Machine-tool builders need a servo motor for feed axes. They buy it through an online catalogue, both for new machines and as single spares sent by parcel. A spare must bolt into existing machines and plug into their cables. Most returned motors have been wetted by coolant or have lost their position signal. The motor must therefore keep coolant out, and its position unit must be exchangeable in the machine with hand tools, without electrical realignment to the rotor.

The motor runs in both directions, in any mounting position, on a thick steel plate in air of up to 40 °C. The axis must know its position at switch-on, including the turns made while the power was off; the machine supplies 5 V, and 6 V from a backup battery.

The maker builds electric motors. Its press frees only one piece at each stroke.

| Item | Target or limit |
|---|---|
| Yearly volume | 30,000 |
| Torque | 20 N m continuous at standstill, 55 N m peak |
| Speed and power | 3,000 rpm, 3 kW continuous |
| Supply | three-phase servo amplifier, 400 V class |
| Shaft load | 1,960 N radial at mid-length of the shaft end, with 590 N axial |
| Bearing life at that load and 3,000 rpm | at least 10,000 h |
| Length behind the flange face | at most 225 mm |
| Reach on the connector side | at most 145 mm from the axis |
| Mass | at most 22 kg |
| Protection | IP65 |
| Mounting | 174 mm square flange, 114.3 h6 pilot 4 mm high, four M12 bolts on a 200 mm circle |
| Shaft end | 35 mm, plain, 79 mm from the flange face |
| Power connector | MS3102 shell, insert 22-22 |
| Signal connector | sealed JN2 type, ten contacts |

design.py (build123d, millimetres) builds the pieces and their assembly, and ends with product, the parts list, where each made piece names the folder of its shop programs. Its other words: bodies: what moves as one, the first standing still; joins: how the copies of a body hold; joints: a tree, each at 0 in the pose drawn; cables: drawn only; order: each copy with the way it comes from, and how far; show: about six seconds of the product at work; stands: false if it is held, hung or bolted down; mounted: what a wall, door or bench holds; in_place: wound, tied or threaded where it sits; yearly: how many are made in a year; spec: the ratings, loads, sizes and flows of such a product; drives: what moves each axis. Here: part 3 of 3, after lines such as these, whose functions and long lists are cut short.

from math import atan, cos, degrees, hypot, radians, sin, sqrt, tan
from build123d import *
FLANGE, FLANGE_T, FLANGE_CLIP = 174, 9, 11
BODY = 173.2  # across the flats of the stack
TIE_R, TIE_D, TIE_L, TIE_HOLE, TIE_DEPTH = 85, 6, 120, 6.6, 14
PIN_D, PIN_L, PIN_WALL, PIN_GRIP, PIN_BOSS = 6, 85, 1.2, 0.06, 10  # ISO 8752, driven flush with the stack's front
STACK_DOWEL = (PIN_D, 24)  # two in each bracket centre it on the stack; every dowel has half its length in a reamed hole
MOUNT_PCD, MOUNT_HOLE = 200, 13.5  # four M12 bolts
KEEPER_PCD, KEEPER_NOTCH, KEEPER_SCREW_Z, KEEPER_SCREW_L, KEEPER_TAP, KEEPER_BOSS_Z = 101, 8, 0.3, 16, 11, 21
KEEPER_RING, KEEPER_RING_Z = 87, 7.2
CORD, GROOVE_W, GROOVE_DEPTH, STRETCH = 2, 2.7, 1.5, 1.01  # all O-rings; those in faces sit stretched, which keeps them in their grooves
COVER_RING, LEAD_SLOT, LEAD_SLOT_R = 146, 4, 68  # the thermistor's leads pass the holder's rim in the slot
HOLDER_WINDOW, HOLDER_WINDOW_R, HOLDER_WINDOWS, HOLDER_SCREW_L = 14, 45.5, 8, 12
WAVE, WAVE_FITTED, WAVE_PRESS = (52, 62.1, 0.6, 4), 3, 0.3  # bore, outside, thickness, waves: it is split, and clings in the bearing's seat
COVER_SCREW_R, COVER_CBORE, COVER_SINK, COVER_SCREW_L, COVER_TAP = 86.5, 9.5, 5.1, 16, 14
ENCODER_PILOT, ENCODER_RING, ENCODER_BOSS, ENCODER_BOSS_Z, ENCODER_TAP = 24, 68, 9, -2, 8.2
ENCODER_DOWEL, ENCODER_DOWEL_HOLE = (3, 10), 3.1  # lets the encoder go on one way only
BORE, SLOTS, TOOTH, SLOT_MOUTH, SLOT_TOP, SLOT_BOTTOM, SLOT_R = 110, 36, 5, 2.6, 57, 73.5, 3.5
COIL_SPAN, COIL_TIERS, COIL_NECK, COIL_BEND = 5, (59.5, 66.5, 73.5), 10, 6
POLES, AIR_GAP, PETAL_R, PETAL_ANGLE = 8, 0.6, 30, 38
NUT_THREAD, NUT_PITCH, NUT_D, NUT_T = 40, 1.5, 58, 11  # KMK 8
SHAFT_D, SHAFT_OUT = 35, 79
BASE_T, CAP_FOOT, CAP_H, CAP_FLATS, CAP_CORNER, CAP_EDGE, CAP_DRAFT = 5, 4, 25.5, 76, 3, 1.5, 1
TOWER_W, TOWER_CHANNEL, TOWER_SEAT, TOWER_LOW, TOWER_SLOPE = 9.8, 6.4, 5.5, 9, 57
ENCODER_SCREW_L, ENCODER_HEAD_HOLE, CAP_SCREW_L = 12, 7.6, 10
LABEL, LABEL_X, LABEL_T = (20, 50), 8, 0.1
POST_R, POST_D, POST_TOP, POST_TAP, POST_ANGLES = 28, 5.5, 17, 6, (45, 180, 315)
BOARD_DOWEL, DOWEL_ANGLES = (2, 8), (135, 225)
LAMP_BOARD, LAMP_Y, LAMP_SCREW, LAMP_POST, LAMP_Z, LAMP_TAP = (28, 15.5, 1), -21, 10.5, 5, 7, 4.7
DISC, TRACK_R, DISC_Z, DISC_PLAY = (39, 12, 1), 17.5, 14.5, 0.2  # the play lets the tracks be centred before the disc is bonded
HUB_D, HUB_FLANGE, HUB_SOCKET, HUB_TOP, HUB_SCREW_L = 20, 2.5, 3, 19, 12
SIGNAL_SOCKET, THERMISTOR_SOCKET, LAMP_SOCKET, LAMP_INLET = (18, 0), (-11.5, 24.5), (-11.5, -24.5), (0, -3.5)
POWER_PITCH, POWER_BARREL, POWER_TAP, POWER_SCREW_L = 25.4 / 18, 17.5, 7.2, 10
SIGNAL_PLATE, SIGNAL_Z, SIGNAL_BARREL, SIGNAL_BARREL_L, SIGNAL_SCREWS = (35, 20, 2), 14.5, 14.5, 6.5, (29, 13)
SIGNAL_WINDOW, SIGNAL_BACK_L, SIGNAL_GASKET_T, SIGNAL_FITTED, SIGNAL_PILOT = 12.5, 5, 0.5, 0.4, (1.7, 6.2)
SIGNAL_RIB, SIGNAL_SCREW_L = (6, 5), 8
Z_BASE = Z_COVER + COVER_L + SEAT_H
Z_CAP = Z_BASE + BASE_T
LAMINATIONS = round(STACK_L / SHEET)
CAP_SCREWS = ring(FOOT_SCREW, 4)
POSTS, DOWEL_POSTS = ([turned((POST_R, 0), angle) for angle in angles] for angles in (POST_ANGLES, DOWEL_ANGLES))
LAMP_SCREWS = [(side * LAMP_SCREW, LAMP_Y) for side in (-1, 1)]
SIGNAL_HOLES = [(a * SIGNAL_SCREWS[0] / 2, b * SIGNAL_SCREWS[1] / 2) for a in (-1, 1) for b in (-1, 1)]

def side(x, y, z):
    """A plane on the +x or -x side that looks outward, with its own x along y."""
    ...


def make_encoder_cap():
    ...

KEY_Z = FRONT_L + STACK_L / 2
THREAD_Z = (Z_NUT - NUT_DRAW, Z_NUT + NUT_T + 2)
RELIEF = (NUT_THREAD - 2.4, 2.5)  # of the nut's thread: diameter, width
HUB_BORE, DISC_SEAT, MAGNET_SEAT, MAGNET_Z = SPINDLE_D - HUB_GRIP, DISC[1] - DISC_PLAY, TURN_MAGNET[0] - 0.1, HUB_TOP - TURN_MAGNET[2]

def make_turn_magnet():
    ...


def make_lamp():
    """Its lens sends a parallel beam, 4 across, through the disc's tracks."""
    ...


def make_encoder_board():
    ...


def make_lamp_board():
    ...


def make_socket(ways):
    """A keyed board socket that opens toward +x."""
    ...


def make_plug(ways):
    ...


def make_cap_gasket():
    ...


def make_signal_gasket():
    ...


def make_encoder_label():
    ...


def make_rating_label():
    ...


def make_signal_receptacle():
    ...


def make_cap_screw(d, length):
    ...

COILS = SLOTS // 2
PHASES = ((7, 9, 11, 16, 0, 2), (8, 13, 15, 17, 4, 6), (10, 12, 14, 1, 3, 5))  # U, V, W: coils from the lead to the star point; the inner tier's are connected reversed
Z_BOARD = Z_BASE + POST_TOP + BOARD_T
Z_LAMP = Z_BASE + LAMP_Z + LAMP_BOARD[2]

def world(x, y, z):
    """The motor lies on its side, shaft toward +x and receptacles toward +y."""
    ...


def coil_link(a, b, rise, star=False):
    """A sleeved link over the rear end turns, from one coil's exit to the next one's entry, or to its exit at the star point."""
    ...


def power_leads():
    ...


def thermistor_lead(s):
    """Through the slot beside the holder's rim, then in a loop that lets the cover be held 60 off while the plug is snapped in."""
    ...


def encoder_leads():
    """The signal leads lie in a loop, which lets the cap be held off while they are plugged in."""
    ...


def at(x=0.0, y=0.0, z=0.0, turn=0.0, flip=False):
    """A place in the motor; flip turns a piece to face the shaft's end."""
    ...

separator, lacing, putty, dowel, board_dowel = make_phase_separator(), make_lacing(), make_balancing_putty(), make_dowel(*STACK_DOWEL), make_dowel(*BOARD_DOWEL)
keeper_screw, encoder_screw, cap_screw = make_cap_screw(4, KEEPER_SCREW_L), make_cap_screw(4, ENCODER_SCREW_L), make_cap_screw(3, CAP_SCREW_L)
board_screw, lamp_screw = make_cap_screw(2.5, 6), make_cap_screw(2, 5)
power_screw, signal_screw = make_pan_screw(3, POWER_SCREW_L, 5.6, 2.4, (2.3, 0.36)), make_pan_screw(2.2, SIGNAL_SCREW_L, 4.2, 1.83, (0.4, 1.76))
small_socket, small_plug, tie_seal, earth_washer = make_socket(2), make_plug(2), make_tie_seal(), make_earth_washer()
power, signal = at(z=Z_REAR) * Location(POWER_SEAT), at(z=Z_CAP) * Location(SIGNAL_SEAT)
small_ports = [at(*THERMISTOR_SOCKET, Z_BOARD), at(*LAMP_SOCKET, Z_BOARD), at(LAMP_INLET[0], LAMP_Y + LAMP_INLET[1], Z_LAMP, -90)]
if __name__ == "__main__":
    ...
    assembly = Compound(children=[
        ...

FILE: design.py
        at(z=Z_BASE + MAGNET_Z) * make_turn_magnet(),  # Turn magnet-1
        at(z=Z_BASE + HUB_TOP) * make_cap_screw(3, HUB_SCREW_L),  # Hub screw-1
        at(0, LAMP_Y, Z_BASE + LAMP_Z) * make_lamp_board(),  # Lamp board-1
        at(0, -TRACK_R, Z_LAMP) * make_lamp(),  # Lamp-1
        *[at(*p, Z_LAMP) * lamp_screw for p in LAMP_SCREWS],  # Lamp screw
        at(z=Z_BASE + POST_TOP) * make_encoder_board(),  # Encoder board-1
        *[at(*p, Z_BASE + POST_TOP - BOARD_DOWEL[1] / 2) * board_dowel for p in DOWEL_POSTS],  # Board dowel
        *[at(*p, Z_BOARD) * board_screw for p in POSTS],  # Board screw
        at(*SIGNAL_SOCKET, Z_BOARD) * make_socket(6),  # Signal socket-1
        at(*SIGNAL_SOCKET, Z_BOARD) * make_plug(6),  # Signal plug-1
        *[place * small_socket for place in small_ports],  # Lead socket
        *[place * small_plug for place in small_ports],  # Lead plug
        at(z=Z_CAP) * make_cap_gasket(),  # Cap gasket-1
        at(z=Z_CAP) * make_encoder_cap(),  # Encoder cap-1
        *[at(*p, Z_CAP + TOWER_SEAT) * cap_screw for p in CAP_SCREWS],  # Cap screw
        signal * make_signal_gasket(),  # Signal gasket-1
        signal * Pos(0, 0, SIGNAL_FITTED) * make_signal_receptacle(),  # Signal receptacle-1
        *[signal * Pos(*p, SIGNAL_FITTED + SIGNAL_PLATE[2]) * signal_screw for p in SIGNAL_HOLES],  # Signal screw
        at(LABEL_X, 0, Z_CAP + CAP_H) * make_encoder_label(),  # Encoder label-1
        at() * Location(side(BODY / 2, 0, KEY_Z)) * make_rating_label(),  # Rating label-1
    ])


def copies(piece, count, first=1):
    return [f"{piece}-{k}" for k in range(first, count + 1)]


def made(piece, material, finish, **more):
    return {piece: {"folder": piece.lower().replace(" ", "_"), "material": material, "finish": finish, **more}}


def bought(piece, name, **more):
    return {piece: {"bought": name, **more}}


def put(pieces, way, travel):
    return {"put": [pieces] if isinstance(pieces, str) else pieces, "from": way, "travel": travel}


def wind(tier):
    """The separators of a tier at both ends, and its coils between them."""
    first = TIERS.index(tier) + 1
    return [put(copies("Phase separator", COILS, first)[::3], FRONT, 25), put(copies("Phase separator", 2 * COILS, COILS + first)[::3], REAR, 25),
            *[{"put": [name], "in_place": "wound"} for name in copies(f"{tier} coil", COILS // 3)]]


def lay_paper(tier):
    return [put(f"{tier} paper-1", FRONT, 15), put(f"{tier} paper-2", REAR, 15)]


def coil_name(k):
    return f"{TIERS[k % 3]} coil-{k // 3 + 1}"


BLACK, RED, DARK = "#212226 paint", "#d42a2a paint", "blackened steel"
FRONT, REAR, OUTWARD = [1, 0, 0], [-1, 0, 0], [0, 1, 0]
TIERS = ("Inner", "Middle", "Outer")
STATOR_SHEETS, ROTOR_SHEETS = copies("Stator lamination", LAMINATIONS), copies("Rotor lamination", LAMINATIONS)
RECEPTACLE = "sealed box receptacle MS3102R22-22P, 4 contacts, 46 A 500 V"
WIRE = "enamelled copper winding wire 0.9 mm, grade 2, 200 C; 21 turns of 3 wires"
PAPER = "aramid insulating paper 0.25 x 12, 200 C"
# Both main bearings lie inside the sealed housing: their shields don't rub, and C3 leaves room for the warm shaft
FRONT_BALLS = "ball bearing 6308-2Z/C3, 40 x 90 x 23, polyurea grease for 150 C"
REAR_BALLS = "ball bearing 6206-2Z/C3, 30 x 62 x 16, polyurea grease for 150 C"
# MC5 leaves room for the tight seat on the warm stainless spindle
SPINDLE_BALLS = "ball bearing 688-2Z/MC5, 8 x 16 x 5"

product = {
    "name": "AC servo motor, 174 mm frame, 20 N m",
    "yearly": 30000,
    "pieces": {
        **made("Front bracket", "aluminium A380", BLACK),
        **made("Rear bracket", "aluminium A380", BLACK),
        **made("Rear cover", "aluminium A380", RED),
        **made("Stator lamination", "electrical steel M400-50A", BLACK, inside="steel"),  # only the finished stack's outside is painted
        **made("Slot liner", "PET", "white plastic"),  # liners, wedges and separators are polyester film faced with aramid paper, class F
        **made("Slot wedge", "PET", "#e8e0c8 plastic"),
        **made("Phase separator", "PET", "#e8e0c8 plastic"),
        **made("Shaft", "steel C45", "steel", threads=[{"male": True, "d": NUT_THREAD, "pitch": NUT_PITCH, "from": [0, 0, THREAD_Z[1]], "to": [0, 0, THREAD_Z[0] + RELIEF[1]]}]),
        **made("Rotor lamination", "electrical steel M400-50A", "steel"),
        **made("End plate", "stainless steel 304", "stainless steel"),
        **made("Bearing sleeve", "steel C45", DARK),
        **made("Bearing keeper", "steel C45", DARK),
        **made("Bearing holder", "steel C45", DARK),
        **made("Oldham slider", "PPS-GF40", "#6b5236 plastic", flexible=True),  # a bearing grade with PTFE
        **made("Encoder base", "aluminium A380", "#c42222 paint"),
        **made("Encoder cap", "PBT-GF30", "#d42a2a plastic"),
        **made("Encoder spindle", "stainless steel 303", "stainless steel"),
        **made("Bearing spacer", "stainless steel 303", "stainless steel"),
        **made("Disc hub", "aluminium 6061-T6", "aluminium"),
        **made("Encoder board", "FR4", "green"),
        **made("Lamp board", "FR4", "green"),
        **made("Cap gasket", "rubber NBR", "black rubber"),
        **made("Power gasket", "rubber NBR", "black rubber"),
        **made("Signal gasket", "rubber NBR", "black rubber"),
        **made("Encoder label", "PET", "#e6d21e plastic"),
        **made("Rating label", "PET", "#e6d21e plastic"),
        **bought("Inner coil", WIRE, material="copper", finish="copper", grams=113),
        **bought("Middle coil", WIRE + ", middle tier", material="copper", finish="copper", grams=118),
        **bought("Outer coil", WIRE + ", outer tier", material="copper", finish="copper", grams=122),
        **bought("Inner paper", PAPER, finish="#e8e0c8 plastic", grams=1),
        **bought("Middle paper", PAPER + ", middle tier", finish="#e8e0c8 plastic", grams=1.1),
        **bought("Outer paper", PAPER + ", outer tier", finish="#e8e0c8 plastic", grams=1.2),
        **bought("Lacing", "polyester lacing tape 1.5 x 0.3, class F", finish="white plastic", grams=1.2),
        **bought("Thermistor", "NTC thermistor 10 k, 200 C, sleeved for 4 kV, with leads", finish="white plastic", grams=0.2),
        **bought("Magnet", "NdFeB magnet N42SH 37 x 32 x 5, coated", material="steel", finish="nickel", grams=44),  # sintered NdFeB, north and south outward by turns
        **bought("Rotor key", "parallel key DIN 6885 A 14 x 9 x 70", material="steel C45", finish="steel"),
        **bought("Balancing putty", "epoxy balancing putty, 155 C", finish="#2f6fb0 plastic", grams=0.3),
        **bought("Rotor nut", "shaft lock nut KMK 8, M40 x 1.5, with locking insert", material="steel", finish="steel",
                 threads=[{"male": False, "d": NUT_THREAD, "pitch": NUT_PITCH, "from": [0, 0, 0], "to": [0, 0, NUT_T]}]),

        **bought("Front bearing inner", FRONT_BALLS, material="bearing steel 100Cr6", finish="steel", grams=215),
        **bought("Front bearing outer", FRONT_BALLS, material="bearing steel 100Cr6", finish="steel", grams=420),
        **bought("Rear bearing inner", REAR_BALLS, material="bearing steel 100Cr6", finish="steel", grams=70),
        **bought("Rear bearing outer", REAR_BALLS, material="bearing steel 100Cr6", finish="steel", grams=130),
        **bought("Spindle bearing inner", SPINDLE_BALLS, material="bearing steel 100Cr6", finish="steel", grams=1.2),
        **bought("Spindle bearing outer", SPINDLE_BALLS, material="bearing steel 100Cr6", finish="steel", grams=2.6),
        **bought("Snap ring", "circlip DIN 471 40 x 1.75", material="spring steel", finish=DARK, flexible=True),
        **bought("Wave washer", f"bearing preload wave washer for a 62 bore, split, {WAVE[2]} thick, four waves, 5 high when free", material="spring steel", finish=DARK, flexible=True),
        **bought("Spindle spring", "bearing preload wave washer 15.7 x 12 x 0.2, three waves, 2.5 high when free", material="stainless spring steel 301", finish="stainless steel", flexible=True),
        **bought("Oil seal", "radial shaft seal 38 x 55 x 7, form AS with dust lip, FKM", material="rubber FKM", finish="black rubber"),
        **bought("Keeper O-ring", f"ORING {KEEPER_RING}x{CORD}", material="rubber FKM"),
        **bought("Cover O-ring", f"ORING {COVER_RING}x{CORD}", material="rubber FKM"),
        **bought("Encoder O-ring", f"ORING {ENCODER_RING}x{CORD}", material="rubber NBR"),
        **bought("Code disc", "encoder code disc 39 x 12 x 1, chrome on glass, nonius tracks of 1024, 1023 and 992 lines", material="glass", finish="clear", grams=3),
        **bought("Lamp", "infrared LED iC-TL85, TO-46 with collimating lens, 850 nm, 50 mA, 125 C", finish="nickel", grams=0.3),
        **bought("Turn magnet", "bonded NdFeB ring magnet 12 x 8 x 3, magnetised across, 150 C", finish="#3a3a3c paint", grams=1.1),
        **bought("Power receptacle", RECEPTACLE, material="aluminium", finish="#1c1c1e paint", grams=30),
        **bought("Power insert", RECEPTACLE, material="PBT-GF30", finish="black plastic", grams=10),
        **bought("Power contact", RECEPTACLE, material="brass", finish="silver", grams=3),
        **bought("Signal receptacle", "sealed 10-way signal receptacle JN2, 3 A, with leads", material="PBT-GF30", finish="black plastic", grams=6),
        **bought("Earth terminal", "crimp ring terminal M4, 2.5 mm2", material="copper", finish="tin"),
        **bought("Earth washer", "toothed lock washer DIN 6797 A 4.3", material="spring steel", finish="zinc steel"),
        **bought("Thermistor plug", "2-way blind-mate panel plug, 2.54 pitch, snap-in, 125 C", material="PA6", finish="white plastic", grams=0.6),
        **bought("Thermistor header", "2-pin sealed feed-through header, 2.54 pitch, 125 C", material="PBT-GF30", finish="black plastic", grams=0.6),
        **bought("Signal socket", "board socket Molex Pico-Clasp 202396-0607, 105 C", finish="white plastic", grams=0.3),
        **bought("Signal plug", "plug Molex Pico-Clasp 501330-0600, 105 C", finish="white plastic", grams=0.1),
        **bought("Lead socket", "board socket Molex Pico-Clasp 202396-0207, 105 C", finish="white plastic", grams=0.1),
        **bought("Lead plug", "plug Molex Pico-Clasp 501330-0200, 105 C", finish="white plastic", grams=0.1),
        **bought("Stack pin", f"slotted spring pin ISO 8752, {PIN_D} x {PIN_L}", material="spring steel", finish="steel"),
        **bought("Stack dowel", "ISO2338 {}x{}".format(*STACK_DOWEL)),
        **bought("Encoder dowel", "ISO2338 {}x{}".format(*ENCODER_DOWEL)),
        **bought("Board dowel", "ISO2338 {}x{}".format(*BOARD_DOWEL)),
        **bought("Tie seal", "bonded sealing washer 6.7 x 10 x 1, steel with an FKM lip", material="steel", finish="zinc steel"),
        **bought("Tie bolt", f"ISO4762 M{TIE_D}x{TIE_L}", finish=DARK),
        **bought("Keeper screw", f"ISO4762 M4x{KEEPER_SCREW_L}", finish=DARK),
        **bought("Holder screw", f"ISO4762 M5x{HOLDER_SCREW_L}", finish=DARK),
        **bought("Cover screw", f"ISO4762 M5x{COVER_SCREW_L}", finish=DARK),
        **bought("Encoder screw", f"ISO4762 M4x{ENCODER_SCREW_L}", finish=DARK),
        **bought("Cap screw", f"ISO4762 M3x{CAP_SCREW_L}", finish=DARK),
        **bought("Hub screw", f"ISO4762 M3x{HUB_SCREW_L}"),
        **bought("Earth screw", "ISO4762 M4x8"),
        **bought("Board screw", "ISO4762 M2.5x6"),
        **bought("Lamp screw", "ISO4762 M2x5"),
        **bought("Power screw", f"ISO7045 M3x{POWER_SCREW_L}", finish=DARK),
        **bought("Signal screw", f"TAPPING 2.2x{SIGNAL_SCREW_L}", finish=DARK),
    },
    "bodies": {
        "frame": ["Front bracket-1"],
        # Slider and encoder spindle turn with the shaft, but the coupling lets each run on its own centre
        "rotor": ["Shaft-1", "Rotor key-1", *copies("End plate", 2), *ROTOR_SHEETS, *copies("Magnet", 2 * POLES), *copies("Balancing putty", 2), "Rotor nut-1",
                  "Front bearing inner-1", "Rear bearing inner-1", "Snap ring-1", "Oldham slider-1", "Encoder spindle-1", *copies("Spindle bearing inner", 2),
                  "Bearing spacer-1", "Disc hub-1", "Code disc-1", "Turn magnet-1", "Hub screw-1"],
    },
    "joins": [
        # Both stacks are bonded by their baked coating; liners, wedges, coils, papers, separators and lacing by the impregnating resin
        *[[a, b, "glue"] for sheets in (STATOR_SHEETS, ROTOR_SHEETS) for a, b in zip(sheets, sheets[1:])],
        *[[coil_name(k), f"{piece}-{(2 * k + slot) % SLOTS + 1}", "glue"] for k in range(COILS) for slot in (0, COIL_SPAN) for piece in ("Slot liner", "Slot wedge")],
        *[[f"{tier} paper-{end}", f"{tier} coil-1", "glue"] for tier in TIERS for end in (1, 2)],
        *[[name, STATOR_SHEETS[-(k // COILS)], "glue"] for k, name in enumerate(copies("Phase separator", 2 * COILS))],
        *[[f"Lacing-{end}", f"Outer paper-{end}", "glue"] for end in (1, 2)],
        ["Thermistor-1", coil_name(3), "glue"],
        *[[f"Slot liner-{k + 1}", STATOR_SHEETS[0], "glue"] for k in range(SLOTS)],
        *[[f"Magnet-{k + 1}", ROTOR_SHEETS[LAMINATIONS // 4 * (1 + 2 * (k // POLES))], "glue"] for k in range(2 * POLES)],
        *[[name, held, "press"] for name in copies("Stack pin", 2) for held in (STATOR_SHEETS[LAMINATIONS // 2], "Rear bracket-1")],
        [ROTOR_SHEETS[LAMINATIONS // 2], "Shaft-1", "glue"], ["Rating label-1", STATOR_SHEETS[LAMINATIONS // 2], "glue"],
        # The magnets' epoxy also bonds the end plates, with their holes over the core's windows
        ["End plate-1", ROTOR_SHEETS[0], "glue"], ["End plate-2", ROTOR_SHEETS[-1], "glue"], *[[f"Balancing putty-{k}", f"End plate-{k}", "glue"] for k in (1, 2)],
        # Liquid sealant closes both ends of the stack
        ["Front bracket-1", STATOR_SHEETS[0], "glue"], ["Rear bracket-1", STATOR_SHEETS[-1], "glue"],
        # The dowels sit m6 in H7 on the floors of their holes, and are drawn at their named size
        *[[f"Stack dowel-{k}", "Front bracket-1" if k <= 2 else "Rear bracket-1", "press"] for k in (1, 2, 3, 4)],
        *[[name, "Encoder base-1", "press"] for name in ("Encoder dowel-1", *copies("Board dowel", 2))],
        # The key sits N9 and the inner rings k5, each against a floor or shoulder; they are drawn at the least grip
        ["Rotor key-1", "Shaft-1", "press"], ["Front bearing inner-1", "Shaft-1", "press"], ["Rear bearing inner-1", "Shaft-1", "press"], ["Snap ring-1", "Shaft-1", "snap"],
        ["Bearing sleeve-1", "Front bracket-1", "press"], ["Oil seal-1", "Bearing keeper-1", "press"], ["Wave washer-1", "Bearing holder-1", "clamp"],
        ["Thermistor plug-1", "Rear cover-1", "snap"], ["Thermistor header-1", "Encoder base-1", "glue"],
        *[[name, "Encoder base-1", "glue"] for name in copies("Spindle bearing outer", 2)],
        *[[name, "Encoder spindle-1", "press"] for name in copies("Spindle bearing inner", 2)],
        ["Disc hub-1", "Encoder spindle-1", "press"], ["Code disc-1", "Disc hub-1", "glue"], ["Turn magnet-1", "Disc hub-1", "glue"], ["Encoder label-1", "Encoder cap-1", "glue"],
        # Thread locker holds every screw in metal but the earth screw; only the one that turns is listed
        ["Hub screw-1", "Encoder spindle-1", "glue"],
        ["Signal socket-1", "Encoder board-1", "solder"], ["Lead socket-1", "Encoder board-1", "solder"], ["Lead socket-2", "Encoder board-1", "solder"],
        ["Lead socket-3", "Lamp board-1", "solder"], ["Lamp-1", "Lamp board-1", "solder"],
        ["Signal plug-1", "Signal socket-1", "press"], *[[f"Lead plug-{k}", f"Lead socket-{k}", "press"] for k in (1, 2, 3)],
    ],
    "joints": [{"name": "shaft", "type": "hinge", "on": "frame", "moves": "rotor", "at": world(0, 0, 0), "axis": FRONT}],
    # 126 turns a phase on 1.7 mWb a pole give 1.7 N m/A: 20 N m at 12 A, 55 N m at 34 A, 310 V between lines at 3000 rpm without load
    "drives": [{"joint": "shaft", "by": ["Middle coil-1", "Magnet-1"], "rated": 20, "peak": 55, "speed": 3000 * 6, "brake": False}],
    # Rails, all from the amplifier in the machine's cabinet, which also holds the stop circuit and the dynamic brake:
    #   400 V class, three phases, 12 A (34 A peak): power receptacle (46 A), three 2.5 mm2 leads from A, B and C, six coils a phase in star; earth from D to its own screw
    #   5 V 0.15 A and 6 V backup: signal receptacle, six leads (with the RS-485 pair and the screen), J1 of the encoder board
    #   5 V, interpolator, and from it the lamp (15 mA) on J3, two leads; 3.3 V from it: line transceiver, clock and controller
    #   6 V backup, only while the 5 V is off: the sleeping controller and two turn sensors, 15 uA
    #   3.3 V through 10 k: thermistor on J2, two leads through the header and the plug in the cover
    "cables": [*power_leads(), *[coil_link(a, b, 1.5 * n) for n, phase in enumerate(PHASES) for a, b in zip(phase, phase[1:])],
               coil_link(PHASES[0][-1], PHASES[2][-1], 0, star=True), coil_link(PHASES[0][-1], PHASES[1][-1], 4.5, star=True),
               thermistor_lead(-0.5), thermistor_lead(0.5), *encoder_leads()],
    "order": [
        {"put": ["Shaft-1"]}, put("Rotor key-1", OUTWARD, 40),
        {"group": "core", "steps": [{"put": ROTOR_SHEETS[:1]}, *[put(sheet, REAR, 5) for sheet in ROTOR_SHEETS[1:]], put("End plate-1", FRONT, 5),
                                    put(copies("Magnet", POLES), REAR, 80), put(copies("Magnet", 2 * POLES, POLES + 1), REAR, 45), put("End plate-2", REAR, 5)]},
        put("@core", REAR, 125), put("Rotor nut-1", REAR, 45),
        # The rotor is spun on its journals and balanced to G 2.5 (25 g mm a plane), with putty in the end plates' holes and the windows behind them
        put("Balancing putty-1", FRONT, 10), put("Balancing putty-2", REAR, 15), put(["Rear bearing inner-1", "Rear bearing outer-1"], REAR, 30),
        {"group": "housing", "steps": [
            {"put": ["Front bracket-1"]}, put("Bearing sleeve-1", FRONT, 45), put(copies("Stack dowel", 2), REAR, 20),
            {"group": "stator", "steps": [
                {"put": STATOR_SHEETS[:1]}, *[put(sheet, REAR, 5) for sheet in STATOR_SHEETS[1:]], put(copies("Stack pin", 2), REAR, 90),
                # Each wedge is drawn in together with its coil
                put(copies("Slot liner", SLOTS), REAR, 85), put(copies("Slot wedge", SLOTS), REAR, 85),
                *wind("Outer"), *lay_paper("Middle"), *wind("Middle"), *lay_paper("Inner"), *wind("Inner"), *lay_paper("Outer"),
                put("Thermistor-1", REAR, 10), *[{"put": [name], "in_place": "tied"} for name in copies("Lacing", 2)]]},
            put("@stator", REAR, 110),
            {"group": "rear bracket", "steps": [{"put": ["Rear bracket-1"]}, put(copies("Stack dowel", 4, 3), FRONT, 20),
                                                put("Earth washer-1", FRONT, 40), put("Earth terminal-1", FRONT, 40), put("Earth washer-2", FRONT, 40), put("Earth screw-1", FRONT, 45)]},
            put("@rear bracket", REAR, 30),
            put(copies("Tie seal", 4), REAR, 20), put(copies("Tie bolt", 4), REAR, 140),
            # The power leads are soldered, and then laid round the end turns through the rotor's opening; the thermistor's leads are laid in their slot
            put("Power gasket-1", OUTWARD, 10), put(["Power receptacle-1", "Power insert-1", *copies("Power contact", 4)], OUTWARD, 20), put(copies("Power screw", 4), OUTWARD, 35)]},
        # The rotor stands with its shaft's bare rear end on the press's anvil post, round which the holder waits; the housing comes down over it on guides, clear of the poles
        # The front bearing is pressed on by its inner ring, and the force goes down the shaft into the anvil, through no balls
        put("@housing", FRONT, 250), put(["Front bearing inner-1", "Front bearing outer-1"], FRONT, 120),
        {"group": "holder", "steps": [{"put": ["Bearing holder-1"]}, put("Wave washer-1", FRONT, 25)]},
        put("@holder", REAR, 35), put(copies("Holder screw", 4), REAR, 20), put("Snap ring-1", FRONT, 95),
        {"group": "keeper", "steps": [{"put": ["Bearing keeper-1"]}, put("Oil seal-1", FRONT, 15), put("Keeper O-ring-1", REAR, 10)]},
        put("@keeper", FRONT, 95), put(copies("Keeper screw", 4), FRONT, 25),
        {"group": "cover", "steps": [{"put": ["Rear cover-1"]}, put("Thermistor plug-1", FRONT, 15)]},
        put("Cover O-ring-1", REAR, 10), put("@cover", REAR, 15), put(copies("Cover screw", 4), REAR, 25),
        put("Oldham slider-1", REAR, 25), put("Encoder O-ring-1", REAR, 10),
        # The encoder is built and closed in a clean room
        {"group": "encoder", "steps": [
            {"put": ["Encoder base-1"]}, put("Encoder dowel-1", FRONT, 10), put(copies("Board dowel", 2), REAR, 10), put("Thermistor header-1", REAR, 20),
            {"group": "spindle", "steps": [{"put": ["Encoder spindle-1"]}, put(["Spindle bearing inner-2", "Spindle bearing outer-2"], REAR, 20), put("Bearing spacer-1", REAR, 15),
                                           put("Spindle spring-1", REAR, 15), put(["Spindle bearing inner-1", "Spindle bearing outer-1"], REAR, 10)]},
            put("@spindle", FRONT, 20),
            {"group": "lamp", "steps": [{"put": ["Lamp board-1"]}, put("Lamp-1", REAR, 5), put("Lead socket-3", REAR, 5), put("Lead plug-3", [0, 0, 1], 8)]},
            put("@lamp", REAR, 15), put(copies("Lamp screw", 2), REAR, 20),
            put("Disc hub-1", REAR, 12), put("Hub screw-1", REAR, 15),
            # The spindle turns under a microscope while the disc is tapped until its tracks run within 0.005 (1 arc minute); then ultraviolet light cures its adhesive
            put("Code disc-1", REAR, 12), put("Turn magnet-1", REAR, 10),
            {"group": "board", "steps": [{"put": ["Encoder board-1"]}, put(["Signal socket-1", *copies("Lead socket", 2)], REAR, 5)]},
            put("@board", REAR, 10), put(copies("Board screw", 3), REAR, 12), put([*copies("Lead plug", 2), "Signal plug-1"], OUTWARD, 7),
            {"group": "cap", "steps": [{"put": ["Encoder cap-1"]}, put("Cap gasket-1", FRONT, 5), put("Signal gasket-1", OUTWARD, 10),
                                       put("Signal receptacle-1", OUTWARD, 15), put(copies("Signal screw", 4), OUTWARD, 15)]},
            put("@cap", REAR, 25), put(copies("Cap screw", 4), REAR, 35)]},
        # Its zero is stored with the spindle's slot square to its foot; the shaft's slot is cut with the keyway, so any encoder commutates any motor
        put("@encoder", REAR, 20), put(copies("Encoder screw", 4), REAR, 35),
        put("Encoder label-1", REAR, 5), put("Rating label-1", OUTWARD, 5),
    ],
    "show": [{"move": {"shaft": 1080}, "seconds": 2.5}, {"move": {"shaft": 0}, "seconds": 2}, {"move": {"shaft": 90}, "seconds": 0.7}, {"move": {"shaft": 180}, "seconds": 0.7}],
    "stands": False,
    "mounted": ["Front bracket-1"],
    "spec": {
        "size": [SHAFT_OUT + Z_CAP + CAP_H, None, FLANGE],
        "grams": 18000,
        "volts": 400, "watts": 3000, "ip": 65,
        "mates": [["Front bracket-1", f"PCD {MOUNT_PCD}"]],
        "loads": [{"on": "Shaft-1", "newtons": 1960, "way": [0, 0, -1], "at": world(0, 0, -SHAFT_OUT / 2)},
                  {"on": "Shaft-1", "newtons": 590, "way": REAR, "at": world(0, 0, -SHAFT_OUT)}, {"joint": "shaft", "newton_metres": 55}],
    },
}
